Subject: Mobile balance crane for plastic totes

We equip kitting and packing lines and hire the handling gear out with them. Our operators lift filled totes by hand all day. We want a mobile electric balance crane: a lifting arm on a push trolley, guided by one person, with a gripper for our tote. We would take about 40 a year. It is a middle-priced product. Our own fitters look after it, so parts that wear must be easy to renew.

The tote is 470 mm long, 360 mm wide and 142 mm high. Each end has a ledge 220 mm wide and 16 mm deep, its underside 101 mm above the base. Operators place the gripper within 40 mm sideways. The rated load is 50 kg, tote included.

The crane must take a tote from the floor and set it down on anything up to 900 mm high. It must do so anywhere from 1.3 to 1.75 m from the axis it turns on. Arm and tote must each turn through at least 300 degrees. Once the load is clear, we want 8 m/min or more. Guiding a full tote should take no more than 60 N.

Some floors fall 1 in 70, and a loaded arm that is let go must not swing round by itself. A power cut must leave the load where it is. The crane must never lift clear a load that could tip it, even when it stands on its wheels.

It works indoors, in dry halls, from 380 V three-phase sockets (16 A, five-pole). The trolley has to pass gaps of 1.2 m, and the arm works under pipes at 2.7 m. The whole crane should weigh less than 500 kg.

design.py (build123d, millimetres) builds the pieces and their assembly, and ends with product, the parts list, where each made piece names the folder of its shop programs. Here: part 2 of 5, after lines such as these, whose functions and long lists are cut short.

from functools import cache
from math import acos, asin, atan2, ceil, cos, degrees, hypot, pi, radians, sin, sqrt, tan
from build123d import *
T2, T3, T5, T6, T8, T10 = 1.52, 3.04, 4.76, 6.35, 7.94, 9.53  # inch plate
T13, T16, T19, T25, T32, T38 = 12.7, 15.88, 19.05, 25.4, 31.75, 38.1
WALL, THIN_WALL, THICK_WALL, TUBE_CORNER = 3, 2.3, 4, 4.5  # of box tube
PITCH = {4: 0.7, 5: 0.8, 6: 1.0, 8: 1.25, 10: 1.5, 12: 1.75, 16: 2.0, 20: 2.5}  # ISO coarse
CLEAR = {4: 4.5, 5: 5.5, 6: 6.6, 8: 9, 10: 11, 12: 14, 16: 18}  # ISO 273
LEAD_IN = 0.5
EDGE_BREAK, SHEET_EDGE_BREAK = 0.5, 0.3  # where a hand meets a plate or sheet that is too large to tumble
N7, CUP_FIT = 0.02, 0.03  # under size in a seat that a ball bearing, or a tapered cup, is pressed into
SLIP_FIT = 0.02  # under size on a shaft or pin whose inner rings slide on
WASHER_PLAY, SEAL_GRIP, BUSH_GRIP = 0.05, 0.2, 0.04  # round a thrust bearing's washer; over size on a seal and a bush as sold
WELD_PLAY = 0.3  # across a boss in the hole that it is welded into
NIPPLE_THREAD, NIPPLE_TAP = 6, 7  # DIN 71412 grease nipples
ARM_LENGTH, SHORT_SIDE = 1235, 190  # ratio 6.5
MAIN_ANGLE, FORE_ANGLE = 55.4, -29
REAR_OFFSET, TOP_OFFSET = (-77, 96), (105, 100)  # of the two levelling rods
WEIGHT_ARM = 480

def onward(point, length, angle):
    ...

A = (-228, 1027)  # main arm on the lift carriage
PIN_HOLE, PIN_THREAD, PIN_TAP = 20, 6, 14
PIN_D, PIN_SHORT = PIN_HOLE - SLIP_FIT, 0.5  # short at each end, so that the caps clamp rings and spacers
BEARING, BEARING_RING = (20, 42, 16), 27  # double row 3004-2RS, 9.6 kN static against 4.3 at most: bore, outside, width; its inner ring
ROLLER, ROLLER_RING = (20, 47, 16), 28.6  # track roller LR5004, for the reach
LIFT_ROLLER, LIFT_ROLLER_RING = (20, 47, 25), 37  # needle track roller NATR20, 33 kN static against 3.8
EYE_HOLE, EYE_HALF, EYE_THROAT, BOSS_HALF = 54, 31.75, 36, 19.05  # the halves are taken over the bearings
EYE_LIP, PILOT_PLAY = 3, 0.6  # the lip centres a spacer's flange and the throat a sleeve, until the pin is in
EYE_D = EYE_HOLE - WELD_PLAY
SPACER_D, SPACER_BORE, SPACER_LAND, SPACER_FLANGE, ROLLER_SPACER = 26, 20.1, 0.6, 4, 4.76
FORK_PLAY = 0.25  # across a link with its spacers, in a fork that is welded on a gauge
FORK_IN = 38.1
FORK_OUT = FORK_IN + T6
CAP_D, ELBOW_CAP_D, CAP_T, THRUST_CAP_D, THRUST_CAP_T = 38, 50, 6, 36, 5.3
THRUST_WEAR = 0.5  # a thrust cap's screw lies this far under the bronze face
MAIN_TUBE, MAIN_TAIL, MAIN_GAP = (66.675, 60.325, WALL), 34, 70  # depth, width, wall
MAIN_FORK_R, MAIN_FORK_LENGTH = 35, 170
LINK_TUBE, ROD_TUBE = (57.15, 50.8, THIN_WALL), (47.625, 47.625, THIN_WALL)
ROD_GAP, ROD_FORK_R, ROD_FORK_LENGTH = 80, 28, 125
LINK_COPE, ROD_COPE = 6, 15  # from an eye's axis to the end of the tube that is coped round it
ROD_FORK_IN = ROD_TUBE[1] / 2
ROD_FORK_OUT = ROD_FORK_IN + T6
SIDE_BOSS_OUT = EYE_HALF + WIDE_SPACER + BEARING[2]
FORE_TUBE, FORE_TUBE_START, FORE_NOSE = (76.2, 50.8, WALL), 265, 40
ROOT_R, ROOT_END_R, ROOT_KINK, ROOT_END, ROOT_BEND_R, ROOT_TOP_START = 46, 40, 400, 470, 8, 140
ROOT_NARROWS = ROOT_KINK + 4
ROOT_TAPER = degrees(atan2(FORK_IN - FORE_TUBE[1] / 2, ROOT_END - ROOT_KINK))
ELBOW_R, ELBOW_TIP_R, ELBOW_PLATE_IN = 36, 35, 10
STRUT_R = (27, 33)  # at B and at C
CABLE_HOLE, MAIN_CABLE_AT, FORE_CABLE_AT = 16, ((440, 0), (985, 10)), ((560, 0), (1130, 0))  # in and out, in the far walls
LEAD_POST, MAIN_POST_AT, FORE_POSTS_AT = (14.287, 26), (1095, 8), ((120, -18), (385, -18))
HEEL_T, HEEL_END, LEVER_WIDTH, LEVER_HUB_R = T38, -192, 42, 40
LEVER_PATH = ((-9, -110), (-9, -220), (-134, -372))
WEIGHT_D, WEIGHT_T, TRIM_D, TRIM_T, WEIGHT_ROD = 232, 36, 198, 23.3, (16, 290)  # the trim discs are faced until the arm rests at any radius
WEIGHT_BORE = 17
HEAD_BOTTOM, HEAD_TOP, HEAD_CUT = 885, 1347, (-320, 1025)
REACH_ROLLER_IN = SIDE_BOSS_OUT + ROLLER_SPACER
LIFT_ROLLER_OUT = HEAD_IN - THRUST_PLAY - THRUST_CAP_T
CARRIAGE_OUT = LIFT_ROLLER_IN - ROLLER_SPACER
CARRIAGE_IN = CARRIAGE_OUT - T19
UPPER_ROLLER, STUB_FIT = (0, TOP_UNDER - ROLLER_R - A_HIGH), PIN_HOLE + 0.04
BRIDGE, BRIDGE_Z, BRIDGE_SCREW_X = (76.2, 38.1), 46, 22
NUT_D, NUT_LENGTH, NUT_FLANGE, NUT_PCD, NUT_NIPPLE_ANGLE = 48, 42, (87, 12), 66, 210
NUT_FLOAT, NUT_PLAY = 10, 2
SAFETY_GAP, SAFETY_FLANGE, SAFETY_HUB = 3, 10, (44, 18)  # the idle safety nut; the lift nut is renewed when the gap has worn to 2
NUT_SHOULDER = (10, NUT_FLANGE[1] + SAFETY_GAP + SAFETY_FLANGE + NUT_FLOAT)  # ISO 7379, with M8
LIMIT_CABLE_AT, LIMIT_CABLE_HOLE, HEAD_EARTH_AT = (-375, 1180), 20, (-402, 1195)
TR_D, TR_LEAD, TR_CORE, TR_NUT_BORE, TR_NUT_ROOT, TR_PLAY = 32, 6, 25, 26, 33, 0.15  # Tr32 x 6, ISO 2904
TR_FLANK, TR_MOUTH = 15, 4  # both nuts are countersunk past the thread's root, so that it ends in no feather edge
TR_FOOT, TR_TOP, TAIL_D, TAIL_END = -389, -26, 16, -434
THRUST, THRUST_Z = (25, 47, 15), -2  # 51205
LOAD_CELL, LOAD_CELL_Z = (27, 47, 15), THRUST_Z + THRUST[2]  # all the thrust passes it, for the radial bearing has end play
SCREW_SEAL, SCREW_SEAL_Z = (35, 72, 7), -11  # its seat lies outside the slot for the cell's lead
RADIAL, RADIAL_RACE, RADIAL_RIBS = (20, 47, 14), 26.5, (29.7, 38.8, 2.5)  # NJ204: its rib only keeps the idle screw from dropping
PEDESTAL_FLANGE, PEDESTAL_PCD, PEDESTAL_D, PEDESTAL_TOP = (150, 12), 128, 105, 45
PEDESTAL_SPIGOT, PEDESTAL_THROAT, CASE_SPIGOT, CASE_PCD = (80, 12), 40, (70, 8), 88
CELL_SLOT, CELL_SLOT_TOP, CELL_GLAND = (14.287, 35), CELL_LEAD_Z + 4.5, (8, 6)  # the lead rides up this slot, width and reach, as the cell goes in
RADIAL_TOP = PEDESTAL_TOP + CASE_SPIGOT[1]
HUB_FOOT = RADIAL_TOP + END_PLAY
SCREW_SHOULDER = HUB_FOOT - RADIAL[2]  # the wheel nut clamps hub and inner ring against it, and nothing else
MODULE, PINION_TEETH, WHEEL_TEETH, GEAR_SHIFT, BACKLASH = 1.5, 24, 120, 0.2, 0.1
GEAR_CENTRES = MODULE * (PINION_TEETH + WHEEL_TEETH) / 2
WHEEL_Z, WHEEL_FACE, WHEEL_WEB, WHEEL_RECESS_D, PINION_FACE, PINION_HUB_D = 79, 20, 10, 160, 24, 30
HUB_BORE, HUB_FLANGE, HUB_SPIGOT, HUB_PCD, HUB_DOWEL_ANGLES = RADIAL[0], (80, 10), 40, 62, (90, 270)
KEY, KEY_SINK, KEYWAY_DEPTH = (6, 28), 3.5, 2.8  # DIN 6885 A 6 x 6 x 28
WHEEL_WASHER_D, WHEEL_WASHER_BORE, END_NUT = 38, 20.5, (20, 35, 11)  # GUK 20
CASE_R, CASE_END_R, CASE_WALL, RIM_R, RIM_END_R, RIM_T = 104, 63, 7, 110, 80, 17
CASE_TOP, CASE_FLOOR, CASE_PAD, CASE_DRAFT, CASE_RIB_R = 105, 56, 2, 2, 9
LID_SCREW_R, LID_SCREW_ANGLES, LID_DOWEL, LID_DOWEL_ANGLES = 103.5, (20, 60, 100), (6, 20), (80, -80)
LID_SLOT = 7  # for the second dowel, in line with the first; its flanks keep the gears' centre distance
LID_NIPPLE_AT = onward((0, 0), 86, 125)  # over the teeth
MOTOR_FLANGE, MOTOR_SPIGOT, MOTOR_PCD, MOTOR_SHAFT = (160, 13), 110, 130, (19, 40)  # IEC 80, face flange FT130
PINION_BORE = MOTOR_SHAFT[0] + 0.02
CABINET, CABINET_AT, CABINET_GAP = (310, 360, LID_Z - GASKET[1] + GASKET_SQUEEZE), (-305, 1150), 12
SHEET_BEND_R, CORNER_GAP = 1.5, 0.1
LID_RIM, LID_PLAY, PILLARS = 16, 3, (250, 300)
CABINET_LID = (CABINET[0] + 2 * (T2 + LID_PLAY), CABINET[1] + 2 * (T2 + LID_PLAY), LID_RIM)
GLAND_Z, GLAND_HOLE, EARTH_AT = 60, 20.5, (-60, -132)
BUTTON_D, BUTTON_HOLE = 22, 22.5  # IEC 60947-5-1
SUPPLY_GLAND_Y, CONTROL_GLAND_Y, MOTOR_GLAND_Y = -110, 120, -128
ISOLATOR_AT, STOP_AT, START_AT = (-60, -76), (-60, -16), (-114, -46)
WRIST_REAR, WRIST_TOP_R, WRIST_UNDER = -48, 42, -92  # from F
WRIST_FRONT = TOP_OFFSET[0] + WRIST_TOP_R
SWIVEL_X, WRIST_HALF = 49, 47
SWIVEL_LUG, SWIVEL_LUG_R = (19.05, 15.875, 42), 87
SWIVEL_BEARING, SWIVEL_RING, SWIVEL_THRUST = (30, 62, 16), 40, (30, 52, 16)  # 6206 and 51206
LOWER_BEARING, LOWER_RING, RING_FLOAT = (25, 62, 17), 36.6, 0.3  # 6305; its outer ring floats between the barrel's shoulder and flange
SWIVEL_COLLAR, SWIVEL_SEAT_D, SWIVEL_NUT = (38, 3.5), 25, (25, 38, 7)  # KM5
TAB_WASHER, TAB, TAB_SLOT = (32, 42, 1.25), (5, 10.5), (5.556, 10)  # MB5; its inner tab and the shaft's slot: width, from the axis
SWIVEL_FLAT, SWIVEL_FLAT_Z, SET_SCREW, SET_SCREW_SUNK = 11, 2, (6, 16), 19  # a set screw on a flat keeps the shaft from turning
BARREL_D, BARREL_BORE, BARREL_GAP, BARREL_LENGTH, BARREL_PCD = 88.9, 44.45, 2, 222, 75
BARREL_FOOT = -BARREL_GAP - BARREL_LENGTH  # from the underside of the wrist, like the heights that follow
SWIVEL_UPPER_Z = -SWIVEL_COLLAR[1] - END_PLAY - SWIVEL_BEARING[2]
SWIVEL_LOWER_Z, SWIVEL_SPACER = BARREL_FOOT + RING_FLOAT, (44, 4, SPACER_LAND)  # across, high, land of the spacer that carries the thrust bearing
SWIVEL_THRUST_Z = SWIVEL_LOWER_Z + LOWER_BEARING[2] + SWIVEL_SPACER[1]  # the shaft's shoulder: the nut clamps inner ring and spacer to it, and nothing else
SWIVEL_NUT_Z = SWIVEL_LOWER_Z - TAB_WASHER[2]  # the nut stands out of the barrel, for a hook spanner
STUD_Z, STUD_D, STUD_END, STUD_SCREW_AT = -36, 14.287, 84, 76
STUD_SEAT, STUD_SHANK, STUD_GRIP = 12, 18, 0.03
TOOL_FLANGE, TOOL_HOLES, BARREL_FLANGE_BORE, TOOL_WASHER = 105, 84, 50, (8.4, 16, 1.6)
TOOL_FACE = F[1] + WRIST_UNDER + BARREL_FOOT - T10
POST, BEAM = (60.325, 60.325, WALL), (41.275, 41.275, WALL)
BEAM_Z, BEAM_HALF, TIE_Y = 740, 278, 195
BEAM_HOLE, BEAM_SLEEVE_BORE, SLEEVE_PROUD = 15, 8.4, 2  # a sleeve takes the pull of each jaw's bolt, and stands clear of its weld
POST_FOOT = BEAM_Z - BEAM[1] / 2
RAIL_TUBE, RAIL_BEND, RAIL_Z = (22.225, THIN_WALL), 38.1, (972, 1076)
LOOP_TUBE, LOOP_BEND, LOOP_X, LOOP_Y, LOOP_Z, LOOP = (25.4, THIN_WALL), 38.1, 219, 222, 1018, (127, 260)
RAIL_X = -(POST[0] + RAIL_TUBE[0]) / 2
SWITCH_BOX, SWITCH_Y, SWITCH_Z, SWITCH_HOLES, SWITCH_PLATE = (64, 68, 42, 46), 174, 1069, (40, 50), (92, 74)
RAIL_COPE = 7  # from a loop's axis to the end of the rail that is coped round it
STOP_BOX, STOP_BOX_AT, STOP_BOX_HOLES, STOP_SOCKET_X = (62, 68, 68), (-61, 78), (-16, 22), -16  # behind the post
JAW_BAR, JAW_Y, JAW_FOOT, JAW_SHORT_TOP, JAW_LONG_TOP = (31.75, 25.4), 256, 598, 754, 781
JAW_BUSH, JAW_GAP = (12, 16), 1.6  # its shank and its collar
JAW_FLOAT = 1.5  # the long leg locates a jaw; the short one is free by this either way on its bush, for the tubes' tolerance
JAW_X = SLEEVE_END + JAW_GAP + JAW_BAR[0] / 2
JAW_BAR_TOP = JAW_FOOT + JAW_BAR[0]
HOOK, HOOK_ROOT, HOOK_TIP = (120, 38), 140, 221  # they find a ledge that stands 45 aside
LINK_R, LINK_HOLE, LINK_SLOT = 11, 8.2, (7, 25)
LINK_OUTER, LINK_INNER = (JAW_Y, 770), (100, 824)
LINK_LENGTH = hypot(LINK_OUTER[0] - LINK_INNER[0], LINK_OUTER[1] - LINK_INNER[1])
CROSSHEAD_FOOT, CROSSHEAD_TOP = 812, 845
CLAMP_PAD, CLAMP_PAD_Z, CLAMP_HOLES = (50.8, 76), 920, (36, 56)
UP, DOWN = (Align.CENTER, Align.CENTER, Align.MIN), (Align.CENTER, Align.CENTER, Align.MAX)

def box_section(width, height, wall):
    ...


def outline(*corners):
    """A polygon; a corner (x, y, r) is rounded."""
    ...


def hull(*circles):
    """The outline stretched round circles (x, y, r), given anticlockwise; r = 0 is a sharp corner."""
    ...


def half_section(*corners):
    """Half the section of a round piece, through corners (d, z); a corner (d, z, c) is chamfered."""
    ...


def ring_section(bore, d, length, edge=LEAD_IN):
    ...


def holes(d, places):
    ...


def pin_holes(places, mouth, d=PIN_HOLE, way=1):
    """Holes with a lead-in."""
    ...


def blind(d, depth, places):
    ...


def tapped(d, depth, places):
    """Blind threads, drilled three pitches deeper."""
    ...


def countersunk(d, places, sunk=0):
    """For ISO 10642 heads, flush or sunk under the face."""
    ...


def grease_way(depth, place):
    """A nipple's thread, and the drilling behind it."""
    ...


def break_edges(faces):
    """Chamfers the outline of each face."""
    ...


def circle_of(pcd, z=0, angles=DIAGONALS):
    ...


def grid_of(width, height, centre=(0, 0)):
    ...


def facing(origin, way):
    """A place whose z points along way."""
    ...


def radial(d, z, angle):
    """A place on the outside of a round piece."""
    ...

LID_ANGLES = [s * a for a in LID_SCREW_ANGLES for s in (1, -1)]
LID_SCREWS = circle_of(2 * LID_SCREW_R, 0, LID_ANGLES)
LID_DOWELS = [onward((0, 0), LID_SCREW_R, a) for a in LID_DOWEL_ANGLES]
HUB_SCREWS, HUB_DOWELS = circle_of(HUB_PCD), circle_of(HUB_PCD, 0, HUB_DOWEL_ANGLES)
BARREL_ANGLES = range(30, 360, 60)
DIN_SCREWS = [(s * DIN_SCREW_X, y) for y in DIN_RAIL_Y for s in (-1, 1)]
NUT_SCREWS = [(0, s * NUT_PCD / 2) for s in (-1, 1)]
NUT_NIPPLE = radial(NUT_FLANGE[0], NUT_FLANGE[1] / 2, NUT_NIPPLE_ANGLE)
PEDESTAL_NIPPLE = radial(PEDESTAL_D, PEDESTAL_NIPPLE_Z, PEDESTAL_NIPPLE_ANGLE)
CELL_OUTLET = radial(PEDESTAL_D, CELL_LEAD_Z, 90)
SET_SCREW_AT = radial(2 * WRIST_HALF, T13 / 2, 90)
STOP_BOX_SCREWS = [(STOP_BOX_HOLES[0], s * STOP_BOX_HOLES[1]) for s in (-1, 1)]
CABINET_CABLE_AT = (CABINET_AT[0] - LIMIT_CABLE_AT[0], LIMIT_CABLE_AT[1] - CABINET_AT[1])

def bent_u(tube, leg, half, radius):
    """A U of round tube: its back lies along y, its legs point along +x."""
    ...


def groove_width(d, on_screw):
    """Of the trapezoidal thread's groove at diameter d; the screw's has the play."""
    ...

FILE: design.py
def cut_thread(root, crest, start, end):
    """A right-hand trapezoidal groove that leaves +x at height start, cut turn by turn."""
    narrow, wide = (groove_width(d, crest > root) / 2 for d in (root, crest))
    turn = Solid.sweep(half_section((root, -narrow), (crest, -wide), (crest, wide), (root, narrow)),
                       Edge.make_helix(TR_LEAD, TR_LEAD, TR_D / 2), is_frenet=True)
    for k in range(ceil((end - start) / TR_LEAD)):
        add(Pos(0, 0, start + k * TR_LEAD) * turn, mode=Mode.SUBTRACT, clean=False)


NUT_Z = A[1] + BRIDGE_Z + BRIDGE[1]
SCREW_GROOVE_Z = TR_FOOT - TR_LEAD / 2
NUT_GROOVE_Z = (HEAD_TOP + SCREW_GROOVE_Z + TR_LEAD / 2 - NUT_Z) % TR_LEAD - NUT_LENGTH - 2 * TR_LEAD
SAFETY_Z = NUT_FLANGE[1] + SAFETY_GAP
SAFETY_GROOVE_Z = (NUT_GROOVE_Z - SAFETY_Z) % TR_LEAD - 2 * TR_LEAD


@cache
def lift_nut_blank():
    body, (flange, flange_t) = NUT_D, NUT_FLANGE
    with BuildPart() as nut:
        revolve(half_section((TR_NUT_BORE, -NUT_LENGTH, TR_MOUTH), (body, -NUT_LENGTH, 1), (body, 0), (flange, 0, LEAD_IN), (flange, flange_t, LEAD_IN),
                             (TR_NUT_BORE, flange_t, TR_MOUTH)), Axis.Z)
    return nut.part


@cache
def make_lift_nut():
    with BuildPart() as nut:
        add(lift_nut_blank())
        holes(NUT_SHOULDER[0] + NUT_PLAY, NUT_SCREWS)
        grease_way(NUT_FLANGE[0] / 2, NUT_NIPPLE)
        cut_thread(TR_NUT_ROOT, TR_NUT_BORE - 1, NUT_GROOVE_Z, NUT_FLANGE[1] + TR_LEAD / 2)
    return nut.part


@cache
def safety_nut_blank():
    flange, (hub, length) = NUT_FLANGE[0], SAFETY_HUB
    with BuildPart() as nut:
        revolve(half_section((TR_NUT_BORE, 0, TR_MOUTH), (flange, 0, LEAD_IN), (flange, SAFETY_FLANGE, LEAD_IN), (hub, SAFETY_FLANGE), (hub, length, LEAD_IN),
                             (TR_NUT_BORE, length, TR_MOUTH)), Axis.Z)
    return nut.part


@cache
def make_safety_nut():
    with BuildPart() as nut:
        add(safety_nut_blank())
        holes(NUT_SHOULDER[0] + NUT_PLAY, NUT_SCREWS)
        cut_thread(TR_NUT_ROOT, TR_NUT_BORE - 1, SAFETY_GROOVE_Z, SAFETY_HUB[1] + TR_LEAD / 2)
    return nut.part


# ================================================================ lift drive
def keyseat(d, z):
    """For a parallel key on the +x side of a shaft."""
    with BuildSketch(Plane.YZ.offset(d / 2 - KEY_SINK)) as seat:
        with Locations((0, z)):
            SlotOverall(KEY[1], KEY[0], rotation=90)
    return seat.sketch


def keyway(d):
    with Locations((d / 2 + KEYWAY_DEPTH, 0)):
        Box(d / 2, KEY[0], 200, align=(Align.MAX, Align.CENTER, Align.CENTER), mode=Mode.SUBTRACT)


HUB_TOP = WHEEL_Z + WHEEL_WEB + 0.1
HUB_KEY_Z = (HUB_FOOT + HUB_TOP) / 2


@cache
def lead_screw_blank():
    tail, collar, journal, seat = TAIL_D - 0.06, SCREW_SEAL[0], THRUST[0] - SLIP_FIT, HUB_BORE - SLIP_FIT
    neck, end = TR_CORE - 0.5, HUB_TOP + T3 + END_NUT[2] + 0.5
    with BuildPart() as screw:
        revolve(half_section((0, TAIL_END), (tail, TAIL_END, 1), (tail, TR_FOOT), (TR_D, TR_FOOT, 3.5), (TR_D, TR_TOP), (neck, TR_TOP), (neck, TR_TOP + 12),
                             (collar, TR_TOP + 12), (collar, THRUST_Z, 1), (journal, THRUST_Z), (journal, SCREW_SHOULDER, 0.3), (seat, SCREW_SHOULDER),
                             (seat, HUB_TOP - 1), (17.5, HUB_TOP - 1), (17.5, HUB_TOP + 2.5), (END_NUT[0], HUB_TOP + 2.5), (END_NUT[0], end, 1), (0, end)), Axis.Z)
    return screw.part


@cache
def make_lead_screw():
    with BuildPart() as screw:
        add(lead_screw_blank())
        extrude(keyseat(HUB_BORE, HUB_KEY_Z), KEY[0], mode=Mode.SUBTRACT)
        cut_thread(TR_CORE, TR_D + 1, SCREW_GROOVE_Z, TR_TOP + TR_LEAD / 2)
    return screw.part


def pedestal_blank():
    (flange, flange_t), (lower, lower_t) = PEDESTAL_FLANGE, PEDESTAL_SPIGOT
    lower, upper, throat, seal, seal_top = lower - 0.05, CASE_SPIGOT[0] - 0.05, PEDESTAL_THROAT, SCREW_SEAL[1], SCREW_SEAL_Z + SCREW_SEAL[2]
    thrust, thrust_top, seat, seat_foot = THRUST[1] + WASHER_PLAY, LOAD_CELL_Z + LOAD_CELL[2], RADIAL[1] - N7, RADIAL_TOP - RADIAL[2]
    with BuildPart() as pedestal:
        revolve(half_section((seal, -lower_t, 1), (lower, -lower_t, 1), (lower, 0), (flange, 0, LEAD_IN), (flange, flange_t, 1.5), (PEDESTAL_D, flange_t, 3),
                             (PEDESTAL_D, PEDESTAL_TOP, LEAD_IN), (upper, PEDESTAL_TOP), (upper, RADIAL_TOP, 1), (seat, RADIAL_TOP, 1),
                             (seat, seat_foot), (throat, seat_foot), (throat, thrust_top), (thrust, thrust_top), (thrust, seal_top, 1), (seal, seal_top)), Axis.Z)
    return pedestal.part


@cache
def make_pedestal():
    width, reach = CELL_SLOT
    with BuildPart() as pedestal:
        add(pedestal_blank())
        with BuildSketch(Plane.XY.offset(CELL_SLOT_TOP)):
            with Locations((0, reach / 2)):
                SlotOverall(reach, width, rotation=90)
        extrude(amount=SCREW_SEAL_Z - CELL_SLOT_TOP, mode=Mode.SUBTRACT)
        holes(CLEAR[8], circle_of(PEDESTAL_PCD))
        tapped(8, 18, circle_of(CASE_PCD, PEDESTAL_TOP))
        blind(CELL_GLAND[0], CELL_GLAND[1] + 2, [CELL_OUTLET])
        blind(CELL_GLAND[0] - PITCH[CELL_GLAND[0]], PEDESTAL_D / 2, [CELL_OUTLET])
        grease_way(PEDESTAL_D / 2, PEDESTAL_NIPPLE)
    return pedestal.part


def case_outline(wheel_r, motor_r):
    return hull((0, 0, wheel_r), (-GEAR_CENTRES, 0, motor_r))


def case_pad(z, face, stock):
    """The raised middle of the floor, from the floor at z to its finished face."""
    foot, way = PEDESTAL_D + 2 + 2 * CASE_PAD, 1 if face > z else -1
    return half_section((0, z), (foot, z), (foot - 2 * (CASE_PAD + stock), face + way * stock), (0, face + way * stock))


def gear_case_body(stock=0):
    """The outside of the iron casting, with stock on its rim and its pad."""
    top, under, rim_under, more = CASE_TOP + stock, PEDESTAL_TOP + CASE_PAD, CASE_TOP - RIM_T, stock * tan(radians(CASE_DRAFT))
    with BuildPart() as body:
        extrude(Plane.XY.offset(rim_under) * case_outline(CASE_R, CASE_END_R), under - rim_under, taper=CASE_DRAFT)
        fillet(body.edges().group_by(Axis.Z)[0], 6)
        extrude(Plane.XY.offset(top) * case_outline(RIM_R + more, RIM_END_R + more), rim_under - top, taper=CASE_DRAFT)
        fillet(body.faces().filter_by(Plane.XY).filter_by_position(Axis.Z, rim_under - 0.1, rim_under + 0.1)[0].inner_wires()[0].edges(), 3)
        with Locations(*circle_of(2 * (RIM_R - 1 - CASE_RIB_R), rim_under + 1, LID_ANGLES)):
            Cone(CASE_RIB_R - (rim_under - under) * tan(radians(CASE_DRAFT)), CASE_RIB_R, rim_under + 1 - under, align=DOWN)
        revolve(case_pad(under, PEDESTAL_TOP, stock), Axis.Z)
    return body.part


def gear_case_room(stock=0):
    top, floor, wall = CASE_TOP + stock, CASE_FLOOR - CASE_PAD, CASE_WALL - stock * tan(radians(CASE_DRAFT))
    with BuildPart() as room:
        extrude(Plane.XY.offset(top) * case_outline(CASE_R - wall, CASE_END_R - wall), floor - top, taper=CASE_DRAFT)
        fillet(room.edges().group_by(Axis.Z)[0], 3)
        revolve(case_pad(floor, CASE_FLOOR, stock), Axis.Z, mode=Mode.SUBTRACT)
    return room.part


@cache
def make_gear_case():
    with BuildPart() as case:
        add(gear_case_body())
        add(gear_case_room(), mode=Mode.SUBTRACT)
        Hole(CASE_SPIGOT[0] / 2)
        holes(CLEAR[8], circle_of(CASE_PCD))
        tapped(6, 10, [(x, y, CASE_TOP) for x, y, _ in LID_SCREWS])
        blind(LID_DOWEL[0], 12, [(x, y, CASE_TOP) for x, y in LID_DOWELS])
    return case.part


@cache
def make_gear_case_lid():
    with BuildPart() as lid:
        extrude(case_outline(RIM_R, RIM_END_R), T13)
        holes(MOTOR_SPIGOT, [(-GEAR_CENTRES, 0)])
        holes(CLEAR[6], LID_SCREWS)
        holes(LID_DOWEL[0], LID_DOWELS[:1])
        with BuildSketch():
            with Locations(LID_DOWELS[1]):
                SlotOverall(LID_SLOT, LID_DOWEL[0], rotation=90)
        extrude(amount=T13, mode=Mode.SUBTRACT)
        holes(NIPPLE_THREAD, [LID_NIPPLE_AT])
        countersunk(8, [facing((x - GEAR_CENTRES, y, 0), (0, 0, -1)) for x, y, _ in circle_of(MOTOR_PCD)])
    return lid.part


def gear_outline(teeth, shift):
    """Involute teeth, 20 degrees, one of them on +x."""
    pressure, pitch_r = radians(20), MODULE * teeth / 2
    base_r, tip_r, root_r = pitch_r * cos(pressure), tip_diameter(teeth, shift) / 2 + 0.1, pitch_r - MODULE * (1.25 - shift)

    def half_angle(r):
        roll = acos(min(base_r / r, 1))
        thickness = MODULE * (pi / 2 + 2 * shift * tan(pressure)) - BACKLASH
        return degrees(thickness / 2 / pitch_r + tan(pressure) - pressure - tan(roll) + roll)

    radii = [root_r + (tip_r - root_r) * k / 4 for k in range(5)]
    rising, falling = ([onward((0, 0), r, s * half_angle(r)) for r in radii] for s in (-1, 1))
    with BuildLine() as tooth:
        Spline(*rising)
        RadiusArc(rising[-1], falling[-1], -tip_r)
        Spline(*falling)
        RadiusArc(falling[0], onward((0, 0), root_r, 360 / teeth - half_angle(root_r)), -root_r)
    return Face(Wire([edge.rotate(Axis.Z, 360 * k / teeth) for k in range(teeth) for edge in tooth.edges()]))


def tip_diameter(teeth, shift):
    return MODULE * (teeth + 2 + 2 * shift)


@cache
def pinion_blank():
    length, tip = MOTOR_SHAFT[1], tip_diameter(PINION_TEETH, GEAR_SHIFT)
    with BuildPart() as blank:
        revolve(half_section((PINION_BORE, 0), (tip, 0), (tip, PINION_FACE), (PINION_HUB_D, PINION_FACE), (PINION_HUB_D, length, LEAD_IN),
                             (PINION_BORE, length, LEAD_IN)), Axis.Z)
    return blank.part


@cache
def make_pinion():
    with BuildPart() as pinion:
        add(pinion_blank())
        extrude(gear_outline(PINION_TEETH, GEAR_SHIFT), MOTOR_SHAFT[1], mode=Mode.INTERSECT)
        keyway(MOTOR_SHAFT[0])
    return pinion.part


@cache
def gear_wheel_blank():
    tip = tip_diameter(WHEEL_TEETH, -GEAR_SHIFT)
    with BuildPart() as blank:
        revolve(half_section((HUB_SPIGOT, 0), (tip, 0), (tip, WHEEL_FACE), (WHEEL_RECESS_D, WHEEL_FACE, 1), (WHEEL_RECESS_D, WHEEL_WEB), (HUB_SPIGOT, WHEEL_WEB)), Axis.Z)
    return blank.part


@cache
def make_gear_wheel():
    with BuildPart() as wheel:
        add(gear_wheel_blank())
        extrude(gear_outline(WHEEL_TEETH, -GEAR_SHIFT), WHEEL_FACE, mode=Mode.INTERSECT)
        holes(CLEAR[6], HUB_SCREWS)
        holes(LID_DOWEL[0], HUB_DOWELS)
    return wheel.part


@cache
def make_coupling_hub():
    flange, under, spigot = HUB_FLANGE[0], WHEEL_Z - HUB_FLANGE[1], HUB_SPIGOT - 0.04
    with BuildPart() as hub:
        revolve(half_section((HUB_BORE, HUB_FOOT, LEAD_IN), (RADIAL_RIBS[0] - 0.7, HUB_FOOT), (HUB_SPIGOT + 4, HUB_FOOT + 6), (HUB_SPIGOT + 4, under),
                             (flange, under, LEAD_IN), (flange, WHEEL_Z, LEAD_IN), (spigot, WHEEL_Z), (spigot, HUB_TOP, 1), (HUB_BORE, HUB_TOP, LEAD_IN)), Axis.Z)
        keyway(HUB_BORE)
        holes(6, HUB_SCREWS)
        holes(LID_DOWEL[0], HUB_DOWELS)
    return hub.part


@cache
def make_wheel_washer():
    with BuildPart() as washer:
        Cylinder(WHEEL_WASHER_D / 2, T3, align=UP)
        Hole(WHEEL_WASHER_BORE / 2)
    return washer.part


@cache
def make_pinion_washer():
    with BuildPart() as washer:
        Cylinder(PINION_HUB_D / 2, T3, align=UP)
        Hole(CLEAR[6] / 2)
    return washer.part

# ================================================================ pivot parts
def bearing_eye(half):
    seat, shoulder, end = BEARING[1] - N7, half - BEARING[2], half + EYE_LIP
    with BuildPart() as eye:
        revolve(half_section((seat, -end, LEAD_IN), (EYE_D, -end, LEAD_IN), (EYE_D, end, LEAD_IN), (seat, end, LEAD_IN),
                             (seat, shoulder), (EYE_THROAT, shoulder), (EYE_THROAT, -shoulder), (seat, -shoulder)), Axis.Z)
    return eye.part


@cache
def make_eye():
    return bearing_eye(EYE_HALF)


@cache
def make_elbow_boss():
    return bearing_eye(BOSS_HALF)


@cache
def make_side_boss():
    seat, length = BEARING[1] - N7, SIDE_BOSS_OUT - FORK_IN
    with BuildPart() as boss:
        revolve(half_section((EYE_THROAT, 0), (EYE_D, 0), (EYE_D, length, LEAD_IN), (seat, length, LEAD_IN),
                             (seat, length - BEARING[2]), (EYE_THROAT, length - BEARING[2])), Axis.Z)
    return boss.part


def pivot_pin(stack):
    half = stack - PIN_SHORT
    with BuildPart() as pin:
        revolve(half_section((0, -half), (PIN_D, -half, 1), (PIN_D, half, 1), (0, half)), Axis.Z)
        tapped(PIN_THREAD, PIN_TAP, [facing((0, 0, s * half), (0, 0, s)) for s in (-1, 1)])
    return pin.part


@cache
def make_arm_pin():
    return pivot_pin(FORK_OUT)


@cache
def make_rod_pin():
    return pivot_pin(ROD_FORK_OUT)


@cache
def make_elbow_pin():
    return pivot_pin(SIDE_BOSS_OUT)


@cache
def make_anchor_pin():
    return pivot_pin(CARRIAGE_OUT)


@cache
def make_lift_axle():
    return pivot_pin(LIFT_ROLLER_OUT)


@cache
def make_reach_axle():
    return pivot_pin(REACH_ROLLER_IN + ROLLER[2])


@cache
def make_roller_stub():
    length, head = LIFT_ROLLER_OUT - CARRIAGE_IN - PIN_SHORT, (28, 5)
    with BuildPart() as stub:
        revolve(half_section((0, -head[1]), (head[0], -head[1]), (head[0], 0, LEAD_IN), (STUB_FIT, 0), (STUB_FIT, T19 - 2), (PIN_D, T19 - 1),
                             (PIN_D, length, 1), (0, length)), Axis.Z)
        tapped(PIN_THREAD, PIN_TAP, [(0, 0, length)])
    return stub.part


def spacer(length, bore=SPACER_BORE, d=SPACER_D):
    with BuildPart() as ring:
        revolve(ring_section(bore, d, length, 0.3), Axis.Z)
    return ring.part


def piloted(length, d, end):
    """A spacer with a flange of d, from its land as far as end."""
    with BuildPart() as ring:
        revolve(half_section((SPACER_BORE, 0, 0.3), (SPACER_D, 0), (SPACER_D, SPACER_LAND), (d, SPACER_LAND, 0.3), (d, end, 0.3), (SPACER_D, end),
                             (SPACER_D, length), (SPACER_BORE, length, 0.3)), Axis.Z)
    return ring.part


def fork_spacer(gap):
    return piloted(gap - FORK_PLAY / 2, BEARING[1] - PILOT_PLAY, SPACER_FLANGE)


def bearing_sleeve(half):
    length = 2 * (half - BEARING[2])
    return piloted(length, EYE_THROAT - PILOT_PLAY, length - SPACER_LAND)


@cache
def make_spacer():
    return fork_spacer(FORK_IN - EYE_HALF)


@cache
def make_thin_spacer():
    return fork_spacer(ROD_FORK_IN - BOSS_HALF)


@cache
def make_wide_spacer():
    return fork_spacer(MAIN_TUBE[1] / 2 - BOSS_HALF)


@cache
def make_long_spacer():
    return fork_spacer(CARRIAGE_IN - EYE_HALF)


@cache
def make_roller_spacer():
    return spacer(ROLLER_SPACER)


@cache
def make_eye_sleeve():
    return bearing_sleeve(EYE_HALF)


@cache
def make_boss_sleeve():
    return bearing_sleeve(BOSS_HALF)


def end_cap(d, thickness, sunk=0):
    """Its raised middle bears on an inner ring or a fork."""
    with BuildPart() as cap:
        revolve(half_section((0, 0), (SPACER_D, 0), (SPACER_D, 1), (d, 1), (d, thickness, 1), (0, thickness)), Axis.Z)
        countersunk(PIN_THREAD, [(0, 0, thickness)], sunk)
    return cap.part


@cache
def make_pin_cap():
    return end_cap(CAP_D, CAP_T)


@cache
def make_elbow_cap():
    return end_cap(ELBOW_CAP_D, CAP_T)


@cache
def make_thrust_cap():
    return end_cap(THRUST_CAP_D, THRUST_CAP_T, THRUST_WEAR)


# ================================================================ links: x along the link, z along its pins
def link_tube(section, start, end, eyes):
    """A box tube, cut away for the eyes that are welded into it."""
    extrude(Plane.YZ.offset(start) * box_section(*section), end - start)
    holes(EYE_HOLE, [(x, 0) for x in eyes])


@cache
def make_main_tube():
    with BuildPart() as tube:
        link_tube(MAIN_TUBE, -MAIN_TAIL, ARM_LENGTH - MAIN_GAP, (0, SHORT_SIDE))
        blind(CABLE_HOLE, 2 * WALL, [facing((*at, -MAIN_TUBE[1] / 2), (0, 0, -1)) for at in MAIN_CABLE_AT])
    return tube.part


@cache
def make_main_end_plate():
    with BuildPart() as plate:
        with BuildSketch():
            RectangleRounded(*MAIN_TUBE[:2], TUBE_CORNER)
        extrude(amount=T6)
    return plate.part


@cache
def make_main_mouth_plate():
    with BuildPart() as plate:
        with BuildSketch():
            RectangleRounded(*MAIN_TUBE[:2], TUBE_CORNER)
        extrude(amount=T3)
    return plate.part


@cache
def make_lead_post():
    d, length = LEAD_POST
    with BuildPart() as post:
        Cylinder(d / 2, length, align=UP)
        tapped(4, 9, [(0, 0, length)])
    return post.part


def fork_plate(radius, length):
    with BuildPart() as plate:
        extrude(hull((0, 0, radius), (length, -radius, 0), (length, radius, 0)), T6)
        pin_holes([(0, 0)], T6)
    return plate.part


@cache
def make_main_fork():
    return fork_plate(MAIN_FORK_R, MAIN_FORK_LENGTH)


@cache
def make_rod_fork():
    return fork_plate(ROD_FORK_R, ROD_FORK_LENGTH)


@cache
def make_heel():
    end, x, half = onward((0, 0), -MAIN_TAIL - T6, MAIN_ANGLE), LEVER_PATH[0][0], LEVER_WIDTH / 2
    upper, lower = (onward(end, s * MAIN_TUBE[0] / 2, MAIN_ANGLE + 90) for s in (1, -1))
    with BuildPart() as heel:
        extrude(outline(upper, (*onward(upper, -14, MAIN_ANGLE), 8), (x - half, -95, 40), (x - half, HEEL_END), (x + half, HEEL_END),
                        (x + half, -70, 20), lower), HEEL_T / 2, both=True)
    return heel.part


@cache
def make_lever_plate():
    """The lead screw passes between the two plates."""
    hub = onward((0, 0), -WEIGHT_ARM, MAIN_ANGLE)
    with BuildPart() as plate:
        with BuildSketch():
            with BuildLine():
                FilletPolyline(*LEVER_PATH, hub, radius=LEVER_WIDTH)
            trace(line_width=LEVER_WIDTH)
            with Locations(hub):
                Circle(LEVER_HUB_R)
        extrude(amount=T10)
        break_edges(plate.faces().filter_by(Plane.XY))
        holes(WEIGHT_BORE, [hub])
    return plate.part


@cache
def make_weight_hub():
    return spacer(HEEL_T, WEIGHT_BORE, 62)


def weight(d, thickness):
    with BuildPart() as disc:
        revolve(half_section((WEIGHT_BORE, 0), (d, 0, 2), (d, thickness, 2), (WEIGHT_BORE, thickness)), Axis.Z)
    return disc.part


@cache
def make_weight_disc():
    return weight(WEIGHT_D, WEIGHT_T)


@cache
def make_trim_disc():
    return weight(TRIM_D, TRIM_T)


@cache
def make_strut_plate():
    with BuildPart() as plate:
        extrude(hull((0, 0, STRUT_R[0]), (SHORT_SIDE, 0, STRUT_R[1])), T6)
        pin_holes([(0, 0)], T6)
        holes(EYE_HOLE, [(SHORT_SIDE, 0)])
    return plate.part


@cache
def make_front_link_tube():
    length = ARM_LENGTH - SHORT_SIDE
    with BuildPart() as tube:
        link_tube(LINK_TUBE, LINK_COPE, length - LINK_COPE, (0, length))
    return tube.part


@cache
def make_rod_tube():
    with BuildPart() as tube:
        link_tube(ROD_TUBE, ROD_COPE, ARM_LENGTH - ROD_GAP, (0,))
    return tube.part


@cache
def make_elbow_plate():
    with BuildPart() as plate:
        extrude(hull((0, 0, ELBOW_R), (*TOP_OFFSET, ELBOW_TIP_R), (*REAR_OFFSET, ELBOW_TIP_R)), T5)
        holes(EYE_HOLE, [(0, 0), TOP_OFFSET, REAR_OFFSET])
    return plate.part


@cache
def make_forearm_tube():
    with BuildPart() as tube:
        link_tube(FORE_TUBE, FORE_TUBE_START, ARM_LENGTH + FORE_NOSE, (ARM_LENGTH,))
        blind(CABLE_HOLE, 2 * WALL, [facing((*at, -FORE_TUBE[1] / 2), (0, 0, -1)) for at in FORE_CABLE_AT])
    return tube.part


def root_side_outline(end):
    return outline((-ROOT_R, -ROOT_R, ROOT_R - 0.5), (ROOT_NARROWS, -ROOT_R), (end, -ROOT_END_R),
                   (end, ROOT_END_R), (ROOT_NARROWS, ROOT_R), (-ROOT_R, ROOT_R, ROOT_R - 0.5))


@cache
def make_root_side():
    """Its end is bent in to meet the forearm tube, and is left square for the weld."""
    inner_end = (ROOT_END, FORE_TUBE[1] / 2 - FORK_IN)
    outer_end = onward(inner_end, T6, 90 - ROOT_TAPER)
    outer_kink = ROOT_KINK + T6 * tan(radians(ROOT_TAPER / 2))
    profile = outline((-ROOT_R, 0), (ROOT_KINK, 0, ROOT_BEND_R), inner_end, outer_end, (outer_kink, T6, ROOT_BEND_R + T6), (-ROOT_R, T6))
    with BuildPart() as plate:
        extrude(Plane.XZ * profile, ROOT_R + 1, both=True)
        extrude(root_side_outline(outer_end[0] + 0.1), 2 * FORK_IN, both=True, mode=Mode.INTERSECT)
        broad = plate.faces().filter_by(lambda face: abs(face.normal_at().Z) > 0.5)
        chamfer([edge for edge in broad.edges() if edge.center().X < 0 or abs(edge.center().Y) > ROOT_END_R], EDGE_BREAK)
        holes(EYE_HOLE, [(0, 0)])
        holes(PIN_HOLE, [(SHORT_SIDE, 0)])
    return plate.part


def root_cover(start):
    with BuildPart() as plate:
        extrude(outline((start, -FORK_IN), (ROOT_KINK - 1, -FORK_IN), (ROOT_END - 1, -FORE_TUBE[1] / 2), (ROOT_END - 1, FORE_TUBE[1] / 2),
                        (ROOT_KINK - 1, FORK_IN), (start, FORK_IN)), T5)
    return plate.part


@cache
def make_root_top():
    with BuildPart() as plate:
        add(root_cover(ROOT_TOP_START))
        break_edges(plate.faces().group_by(Axis.Z)[-1])
    return plate.part


@cache
def make_root_bottom():
    return root_cover(FORE_TUBE_START)


# ================================================================ wrist and swivel
@cache
def make_wrist_cheek():
    foot = WRIST_UNDER + T13
    with BuildPart() as cheek:
        extrude(hull((WRIST_REAR, foot, 0), (WRIST_FRONT, foot, 0), (*TOP_OFFSET, WRIST_TOP_R), (WRIST_REAR + 32, -6, 32)), T6)
        pin_holes([(0, 0), TOP_OFFSET], T6)
    return cheek.part


@cache
def make_wrist_base():
    rear, front = WRIST_REAR - SWIVEL_X - 2, WRIST_FRONT - SWIVEL_X
    with BuildPart() as base:
        extrude(outline((rear, -WRIST_HALF), (front, -WRIST_HALF), (front, WRIST_HALF), (rear, WRIST_HALF)), T13)
        pin_holes([(0, 0)], 0, SWIVEL_SEAT_D, -1)
        for d, depth in ((SET_SCREW[0], WRIST_HALF), (CLEAR[SET_SCREW[0]], SET_SCREW_SUNK)):
            blind(d, depth, [SET_SCREW_AT])
    return base.part


@cache
def make_swivel_lug():
    with BuildPart() as lug:
        Box(*SWIVEL_LUG, align=DOWN)
    return lug.part


@cache
def swivel_shaft_blank():
    d, journal, (collar, collar_t), seat = SWIVEL_BEARING[0], SWIVEL_BEARING[0] - SLIP_FIT, SWIVEL_COLLAR, SWIVEL_SEAT_D - SLIP_FIT
    thread, neck = SWIVEL_NUT[0], LOWER_BEARING[0] - SLIP_FIT
    end, groove, top = SWIVEL_NUT_Z - SWIVEL_NUT[2] - 3, SWIVEL_LOWER_Z + 4, T13 + 16
    lower, upper = SWIVEL_THRUST_Z + 8, SWIVEL_UPPER_Z - 2
    with BuildPart() as shaft:
        revolve(half_section((0, end), (thread, end, 1), (thread, groove - 3.5), (thread - 2.5, groove - 3.5), (thread - 2.5, groove), (neck, groove),
                             (neck, SWIVEL_THRUST_Z), (journal, SWIVEL_THRUST_Z, 0.3), (journal, lower),
                             (d - 1, lower + 2), (d - 1, upper - 2), (journal, upper), (journal, -collar_t), (collar, -collar_t), (collar, 0), (seat, 0),
                             (seat, T13 - 1), (17.5, T13 - 1), (17.5, T13 + 2.5), (END_NUT[0], T13 + 2.5), (END_NUT[0], top, 1), (0, top)), Axis.Z)
    return shaft.part


@cache
def make_swivel_shaft():
    with BuildPart() as shaft:
        add(swivel_shaft_blank())
        with Locations((0, SWIVEL_FLAT, SWIVEL_FLAT_Z)):
            Box(SWIVEL_SEAT_D, SWIVEL_SEAT_D, T13, align=(Align.CENTER, Align.MIN, Align.MIN), mode=Mode.SUBTRACT)
        with BuildSketch(Plane.XZ.offset(-TAB_SLOT[1])):
            with Locations((0, SWIVEL_LOWER_Z - SWIVEL_NUT[2])):
                SlotCenterToCenter(2 * SWIVEL_NUT[2], TAB_SLOT[0], rotation=90)
        extrude(amount=-TAB_SLOT[1], mode=Mode.SUBTRACT)
    return shaft.part


@cache
def make_swivel_barrel():
    seat, washer, top, upper = SWIVEL_BEARING[1] - N7, SWIVEL_THRUST[1] + WASHER_PLAY, -BARREL_GAP, SWIVEL_UPPER_Z
    lower, thrust = BARREL_FOOT + LOWER_BEARING[2] + 2 * RING_FLOAT, SWIVEL_THRUST_Z + SWIVEL_THRUST[2]
    with BuildPart() as barrel:
        revolve(half_section((LOWER_BEARING[1], BARREL_FOOT, 1), (BARREL_D, BARREL_FOOT, LEAD_IN), (BARREL_D, top, 1), (seat, top, 1), (seat, upper), (BARREL_BORE, upper),
                             (BARREL_BORE, thrust), (washer, thrust), (washer, lower), (LOWER_BEARING[1], lower)), Axis.Z)
        tapped(6, 14, [facing(at, (0, 0, -1)) for at in circle_of(BARREL_PCD, BARREL_FOOT, BARREL_ANGLES)])
        blind(STUD_SEAT, BARREL_D / 2, [facing((BARREL_D / 2, 0, STUD_Z), (1, 0, 0))])
    return barrel.part


@cache
def make_swivel_spacer():
    """Its land stands on the lower bearing's inner ring; its top meets the shaft's shoulder and carries the thrust bearing."""
    bore, foot, (d, height, land) = LOWER_BEARING[0] + 0.1, LOWER_RING - 2, SWIVEL_SPACER
    with BuildPart() as ring:
        revolve(half_section((bore, 0, 0.3), (foot, 0), (foot, land), (d, land, 0.3), (d, height, 0.3), (bore, height, 0.3)), Axis.Z)
    return ring.part


@cache
def swivel_stud_blank():
    length, shank = STUD_END - BARREL_D / 2, STUD_SEAT + STUD_GRIP
    with BuildPart() as stud:
        revolve(half_section((0, -STUD_SHANK), (shank, -STUD_SHANK, 1), (shank, 0), (STUD_D, 0), (STUD_D, length, LEAD_IN), (0, length)), Axis.Z)
    return stud.part


@cache
def make_swivel_stud():
    with BuildPart() as stud:
        add(swivel_stud_blank())
        holes(5, [facing((0, 0, STUD_SCREW_AT - BARREL_D / 2), (1, 0, 0))])
    return stud.part


@cache
def make_barrel_flange():
    with BuildPart() as flange:
        with BuildSketch():
            RectangleRounded(TOOL_FLANGE, TOOL_FLANGE, 8)
        extrude(amount=T10)
        Hole(BARREL_FLANGE_BORE / 2)
        holes(CLEAR[8], grid_of(TOOL_HOLES, TOOL_HOLES))
        countersunk(6, [facing(at, (0, 0, -1)) for at in circle_of(BARREL_PCD, 0, BARREL_ANGLES)])
    return flange.part


# ================================================================ gripper
@cache
def make_post_flange():
    with BuildPart() as flange:
        with BuildSketch():
            RectangleRounded(TOOL_FLANGE, TOOL_FLANGE, 8)
        extrude(amount=T10)
        Hole(BARREL_FLANGE_BORE / 2)
        holes(8, grid_of(TOOL_HOLES, TOOL_HOLES))
    return flange.part


@cache
def make_post():
    with BuildPart() as post:
        extrude(box_section(*POST), TOOL_FACE - T10 - POST_FOOT)
    return post.part


@cache
def make_beam():
    with BuildPart() as beam:
        extrude(Plane.YZ * box_section(*BEAM), BEAM_HALF, both=True)
        holes(BEAM_HOLE, [(s * JAW_Y, 0) for s in (-1, 1)])
    return beam.part


@cache
def make_beam_sleeve():
    return spacer(BEAM[0] + SLEEVE_PROUD, BEAM_SLEEVE_BORE, BEAM_HOLE - WELD_PLAY)


@cache
def make_beam_tie():
    with BuildPart() as tie:
        extrude(Plane.YZ * box_section(*BEAM), POST[0] / 2, both=True)
    return tie.part


@cache
def make_beam_cap():
    with BuildPart() as cap:
        with BuildSketch():
            RectangleRounded(BEAM[0] - 1, BEAM[1] - 1, TUBE_CORNER)
        extrude(amount=T3)
    return cap.part


RAIL_LEG = LOOP_X - RAIL_X - RAIL_COPE


@cache
def make_handle_rail():
    with BuildPart() as rail:
        add(bent_u(RAIL_TUBE, RAIL_LEG, LOOP_Y, RAIL_BEND))
        holes(LOOP_TUBE[0], [(RAIL_LEG + RAIL_COPE, s * LOOP_Y) for s in (-1, 1)])
    return rail.part


@cache
def make_loop_half():
    return bent_u(LOOP_TUBE, LOOP[1] / 2, LOOP[0] / 2, LOOP_BEND)


@cache
def make_switch_plate():
    with BuildPart() as plate:
        with BuildSketch():
            with Locations(((SWITCH_PLATE[0] - SWITCH_BOX[0]) / 2 - 3, 0)):
                RectangleRounded(*SWITCH_PLATE, 4)
        extrude(amount=T5)
        holes(CLEAR[4], [(s * SWITCH_HOLES[0] / 2, s * SWITCH_HOLES[1] / 2) for s in (-1, 1)])
        Hole(CABLE_HOLE / 2)
    return plate.part


@cache
def make_stop_shelf():
    with BuildPart() as shelf:
        with BuildSketch():
            RectangleRounded(*STOP_BOX[:2], 4)
        extrude(amount=T5)
        holes(CLEAR[4], STOP_BOX_SCREWS)
    return shelf.part


@cache
def make_clamp_pad():
    with BuildPart() as pad:
        Box(*CLAMP_PAD, T13, align=UP)
        holes(5, grid_of(*CLAMP_HOLES))
    return pad.part


def jaw_leg(top):
    with Locations((0, 0, JAW_BAR_TOP - BEAM_Z)):
        Box(*JAW_BAR, top - JAW_BAR_TOP, align=UP)
    holes(JAW_BUSH[0], [facing((0, 0, 0), (1, 0, 0))])


@cache
def make_short_leg():
    with BuildPart() as leg:
        jaw_leg(JAW_SHORT_TOP)
    return leg.part


@cache
def make_long_leg():
    with BuildPart() as leg:
        jaw_leg(JAW_LONG_TOP)
        with Locations((0, 0, JAW_LONG_TOP - BEAM_Z)):
            Box(LINK_SLOT[0], 2 * JAW_BAR[1], LINK_SLOT[1], align=DOWN, mode=Mode.SUBTRACT)
        blind(LINK_HOLE, JAW_BAR[0] / 2, [facing((JAW_BAR[0] / 2, 0, LINK_OUTER[1] - BEAM_Z), (1, 0, 0))])
        holes(8, [facing((0, 0, LINK_OUTER[1] - BEAM_Z), (1, 0, 0))])
    return leg.part


@cache
def make_jaw_bar():
    with BuildPart() as bar:
        Box(2 * JAW_X + JAW_FLOAT + JAW_BAR[0], JAW_BAR[1], JAW_BAR[0], align=UP)
    return bar.part


@cache
def make_hook():
    """Its root lies on the jaw's bar, between the legs."""
    tip, depth, root, blade = HOOK[0] / 2, HOOK[1], HOOK_ROOT / 2, JAW_Y - JAW_BAR[1] / 2 - HOOK_TIP
    with BuildPart() as hook:
        extrude(outline((-tip, 0, 8), (tip, 0, 8), (root, blade), (root, depth), (-root, depth), (-root, blade)), T5)
    return hook.part


def jaw_bush_length(play):
    return JAW_GAP + JAW_BAR[0] + 0.3 + 2 * play


def jaw_bush(play):
    shank, length = JAW_BUSH[0] - 0.06, jaw_bush_length(play)
    with BuildPart() as bush:
        revolve(half_section((LINK_HOLE, 0), (JAW_BUSH[1], 0), (JAW_BUSH[1], JAW_GAP - 0.1), (shank, JAW_GAP - 0.1), (shank, length, LEAD_IN), (LINK_HOLE, length)), Axis.Z)
    return bush.part


@cache
def make_jaw_bush():
    return jaw_bush(0)


@cache
def make_long_jaw_bush():
    return jaw_bush(JAW_FLOAT)


@cache
def make_jaw_link():
    with BuildPart() as link:
        extrude(hull((0, 0, LINK_R), (LINK_LENGTH, 0, LINK_R)), T6 / 2, both=True)
        holes(LINK_HOLE, [(0, 0), (LINK_LENGTH, 0)])
    return link.part


@cache
def make_crosshead():
    (y, z), r = LINK_INNER, LINK_INNER[1] - CROSSHEAD_FOOT
    with BuildPart() as head:
        extrude(hull((-y, z, r), (y, z, r), (20, CROSSHEAD_TOP, 0), (-20, CROSSHEAD_TOP, 0)), T13 / 2, both=True)
        holes(LINK_HOLE, [(-y, z), (y, z)])
        holes(CLEAR[6], [facing((0, CROSSHEAD_FOOT, 0), (0, -1, 0))])
    return head.part


# ================================================================ cabinet
def tray(width, height, depth):
    """A sheet with four flanges bent up; the sizes are outside. The flanges meet edge to edge, and the corners are welded shut."""
    r, edge = SHEET_BEND_R, SHEET_BEND_R + T2
    for plane, half, length in ((Plane.XZ, width / 2, height / 2), (Plane.YZ, height / 2, width / 2)):
        section = outline((-half, depth), (-half, 0, edge), (half, 0, edge), (half, depth), (half - T2, depth),
                          (half - T2, T2, r), (T2 - half, T2, r), (T2 - half, depth))
        extrude(plane * section, length - edge, both=True)
        for s in (-1, 1):
            extrude(plane * outline((s * half, edge), (s * half, depth), (s * (half - T2), depth), (s * (half - T2), edge)), length - T2 - CORNER_GAP, both=True)


GLANDS = [facing((-CABINET[0] / 2, SUPPLY_GLAND_Y, GLAND_Z), (-1, 0, 0)), facing((-CABINET[0] / 2, CONTROL_GLAND_Y, GLAND_Z), (-1, 0, 0)),
          facing((CABINET[0] / 2, MOTOR_GLAND_Y, GLAND_Z), (1, 0, 0))]


@cache
def make_cabinet():
    with BuildPart() as box:
        tray(*CABINET)
        holes(CLEAR[6], grid_of(*PILLARS))
        holes(CLEAR[4], [*DIN_SCREWS, EARTH_AT])
        holes(LIMIT_CABLE_HOLE, [CABINET_CABLE_AT])
        blind(GLAND_HOLE, 2 * T2, GLANDS)
    return box.part


@cache
def make_cabinet_lid():
    with BuildPart() as lid:
        tray(*CABINET_LID)
        chamfer([edge for edge in lid.edges().group_by(Axis.Z)[-1] if edge.length > LID_RIM], SHEET_EDGE_BREAK)
        holes(CLEAR[6], grid_of(*PILLARS))
        holes(CLEAR[4], [(EARTH_AT[0], -EARTH_AT[1])])
        holes(BUTTON_HOLE, [(x, -y) for x, y in (ISOLATOR_AT, STOP_AT, START_AT)])
    return lid.part


@cache
def make_cabinet_spacer():
    return spacer(CABINET_GAP, CLEAR[6], 14)


# ================================================================ bought parts
def hexagon(across_flats):
    with BuildSketch() as shape:
        RegularPolygon(across_flats / 2, 6, major_radius=False)
    return shape.sketch


SPANNER = {4: 7, 8: 13, 12: 18, 16: 24}


@cache
def cap_screw(d, length):
    head, key = {4: (7, 3), 5: (8.5, 4), 6: (10, 5), 8: (13, 6), 10: (16, 8)}[d]
    with BuildPart() as screw:
        revolve(half_section((0, -length), (d, -length, min(0.6, 0.12 * d)), (d, 0), (head, 0), (head, d, d / 10), (0, d)), Axis.Z)
        extrude(Plane.XY.offset(d) * hexagon(key), -0.55 * d, mode=Mode.SUBTRACT)
    return screw.part


@cache
def sunk_screw(d, length):
    with BuildPart() as screw:
        revolve(half_section((0, -length), (d, -length, d / 10), (d, -0.62 * d), (2.24 * d, 0), (0, 0)), Axis.Z)
        extrude(hexagon({6: 4, 8: 5}[d]), -0.44 * d, mode=Mode.SUBTRACT)
    return screw.part


@cache
def button_screw(d, length):
    head, height = 1.75 * d, 0.55 * d
    with BuildPart() as screw:
        revolve(half_section((0, -length), (d, -length, 0.6), (d, 0), (head, 0), (head, 0.15 * height), (0.9 * head, 0.4 * height),
                             (0.42 * head, height), (0, height)), Axis.Z)
        extrude(Plane.XY.offset(height) * hexagon({6: 4, 8: 5}[d] - 0.4), -0.6 * height, mode=Mode.SUBTRACT)
    return screw.part


@cache
def set_screw(d, length):
    with BuildPart() as screw:
        add(rod(d, length))
        extrude(hexagon(d / 2), -0.6 * d, mode=Mode.SUBTRACT)
    return screw.part


@cache
def make_nut_screw():
    """Its shoulder stands on z = 0."""
    d, length = NUT_SHOULDER
    with BuildPart() as screw:
        revolve(half_section((0, -13), (8, -13, 0.6), (8, 0), (d, 0), (d, length), (16, length), (16, length + 7, 0.8), (0, length + 7)), Axis.Z)
        extrude(Plane.XY.offset(length + 7) * hexagon(5), -4.2, mode=Mode.SUBTRACT)
    return screw.part


@cache
def make_grease_nipple():
    with BuildPart() as nipple:
        revolve(half_section((0, -5.5), (NIPPLE_THREAD, -5.5, 0.6), (NIPPLE_THREAD, 0), (4.6, 0), (4.6, 5), (6.5, 7), (4.6, 9.5), (0, 9.5)), Axis.Z)
        extrude(hexagon(7), 3)
    return nipple.part


def hex_body(across_flats, height):
    extrude(hexagon(across_flats), height)
    revolve(half_section((0, 0), (across_flats, 0), (1.16 * across_flats, 0.15 * height), (1.16 * across_flats, 0.85 * height),
                         (across_flats, height), (0, height)), Axis.Z, mode=Mode.INTERSECT)


@cache
def hex_bolt(d, length):
    with BuildPart() as bolt:
        hex_body(SPANNER[d], 0.625 * d)
        revolve(half_section((0, -length), (d, -length, 0.6), (d, 0), (0, 0)), Axis.Z)
    return bolt.part


@cache
def hex_nut(d, height, collar=0):
    with BuildPart() as nut:
        hex_body(SPANNER[d], height)
        if collar:
            with Locations((0, 0, height)):
                Cone(0.47 * SPANNER[d], 0.4 * SPANNER[d], collar, align=UP)
        Hole(d / 2)
    return nut.part


@cache
def ring(bore, d, width):
    with BuildPart() as part:
        Cylinder(d / 2, width, align=UP)
        Hole(bore / 2)
    return part.part


@cache
def dowel(d, length):
    with BuildPart() as pin:
        revolve(half_section((0, 0), (d, 0, d / 10), (d, length, d / 10), (0, length)), Axis.Z)
    return pin.part


@cache
def rod(d, length):
    with BuildPart() as bar:
        revolve(half_section((0, -length), (d, -length, 0.6), (d, 0), (0, 0)), Axis.Z)
    return bar.part


@cache
def inner_ring(size, d):
    with BuildPart() as part:
        revolve(half_section((size[0], 0, 0.3), (d, 0), (d, size[2]), (size[0], size[2], 0.3)), Axis.Z)
    return part.part


@cache
def outer_ring(size, d):
    """With the balls and seals that lie inside it."""
    with BuildPart() as part:
        revolve(half_section((d + 0.06, 0), (size[1], 0, 0.3), (size[1], size[2], 0.3), (d + 0.06, size[2])), Axis.Z)
    return part.part


@cache
def make_lift_roller_tyre():
    """The thick outer ring lies 0.5 back from each face of the inner ring."""
    _, d, width = LIFT_ROLLER
    with BuildPart() as tyre:
        revolve(half_section((LIFT_ROLLER_RING + 0.06, 0.5), (d, 0.5, 0.6), (d, width - 0.5, 0.6), (LIFT_ROLLER_RING + 0.06, width - 0.5)), Axis.Z)
    return tyre.part


@cache
def make_radial_inner():
    (bore, _, width), (rib, _, rib_t) = RADIAL, RADIAL_RIBS
    with BuildPart() as part:
        revolve(half_section((bore, 0, 0.5), (RADIAL_RACE, 0), (RADIAL_RACE, width - rib_t), (rib, width - rib_t), (rib, width), (bore, width, 0.5)), Axis.Z)
    return part.part


@cache
def make_radial_outer():
    """With the rollers that lie between its ribs."""
    (_, d, width), (_, rib, rib_t), rollers = RADIAL, RADIAL_RIBS, RADIAL_RACE + 0.06
    with BuildPart() as part:
        revolve(half_section((rib, 0), (d, 0, 0.5), (d, width, 0.5), (rib, width), (rib, width - rib_t), (rollers, width - rib_t), (rollers, rib_t), (rib, rib_t)), Axis.Z)
    return part.part

@cache
def make_load_cell():
    """Its lead leaves the rim toward +y."""
    bore, d, height = LOAD_CELL
    with BuildPart() as cell:
        Cylinder(d / 2, height, align=UP)
        with Locations(radial(d, height / 2, 90)):
            Cylinder(2.5, 4)
        Hole(bore / 2)
    return cell.part


@cache
def make_cell_gland():
    d, length = CELL_GLAND
    with BuildPart() as gland:
        revolve(half_section((0, -length), (d, -length), (d, 0), (10.5, 0), (10.5, 16, 2), (0, 16)), Axis.Z)
        extrude(Plane.XY.offset(4) * hexagon(11), 8)
        Hole(1.6)
    return gland.part


def raceway(size, z):
    """Diameter of a tapered bearing's raceway at z from the cone's back."""
    return size[1] - 4 - 0.5 * (z - size[2] + size[3])


@cache
def taper_cone(size):
    bore, _, width, cup = size
    rib = width - cup
    with BuildPart() as cone:
        revolve(half_section((bore, 0, 0.5), (bore + 9.5, 0), (raceway(size, rib) - 0.2, rib), (raceway(size, width - 1) - 0.2, width - 1),
                             (bore + 5, width), (bore, width, 0.5)), Axis.Z)
    return cone.part


@cache
def taper_cup(size):
    _, d, width, cup = size
    with BuildPart() as part:
        revolve(half_section((raceway(size, width - cup), width - cup), (d, width - cup, 0.5), (d, width, 0.5), (raceway(size, width), width)), Axis.Z)
    return part.part


@cache
def thrust_washer(size, on_shaft):
    """The shaft washer lies below; the housing washer, with the balls, above."""
    bore, d, height = size
    with BuildPart() as part:
        if on_shaft:
            revolve(half_section((bore, 0, 0.4), (d - 0.5, 0), (d - 0.5, 0.3 * height), (bore, 0.3 * height)), Axis.Z)
        else:
            revolve(half_section((bore + 2, 0.3 * height), (d - 2, 0.3 * height), (d - 2, 0.7 * height), (d, 0.7 * height), (d, height, 0.4), (bore + 2, height)), Axis.Z)
    return part.part


@cache
def lip_seal(bore, d, width):
    with BuildPart() as seal:
        revolve(half_section((bore + 2, 0), (d + SEAL_GRIP, 0), (d + SEAL_GRIP, width, 0.5), (d - 3, width),
                             (d - 3, 1.5), (bore + 4, 1.5), (bore + 3, width - 1), (bore - 0.4, width - 2)), Axis.Z)
    return seal.part


@cache
def slotted_nut(d, outside, height):
    with BuildPart() as nut:
        revolve(half_section((d, 0), (outside - 8, 0), (outside, 2), (outside, height), (d, height)), Axis.Z)
        with PolarLocations(outside / 2, 4):
            Box(5, 6, 3 * height, mode=Mode.SUBTRACT)
    return nut.part


@cache
def make_tab_washer():
    """The nut lies on its +z face. The tab on +x is bent into a slot of the nut."""
    bore, (flat, d, thickness), (width, inner) = SWIVEL_NUT[0] + 0.1, TAB_WASHER, TAB
    rise, bent = (d - flat) / 2 * tan(radians(25)), SWIVEL_NUT[1] / 2 - 2.4
    with BuildSketch() as star:
        Circle(flat / 2)
        with PolarLocations(flat / 2, 12, 360 / 13, 360 * 12 / 13):
            Rectangle(d - flat, width)
    with BuildPart() as washer:
        revolve(half_section((bore, 0), (flat, 0), (d + 2, rise), (d + 2, rise + thickness), (flat, thickness), (bore, thickness)), Axis.Z)
        extrude(star.sketch, rise + thickness, mode=Mode.INTERSECT)
        extrude(Plane.XZ * outline((flat / 2 - 1, 0), (bent + thickness, 0), (bent + thickness, 6), (bent, 6), (bent, thickness), (flat / 2 - 1, thickness)),
                width / 2, both=True)
        with Locations((0, -inner)):
            Box(width, 3, thickness, align=(Align.CENTER, Align.MAX, Align.MIN))
    return washer.part
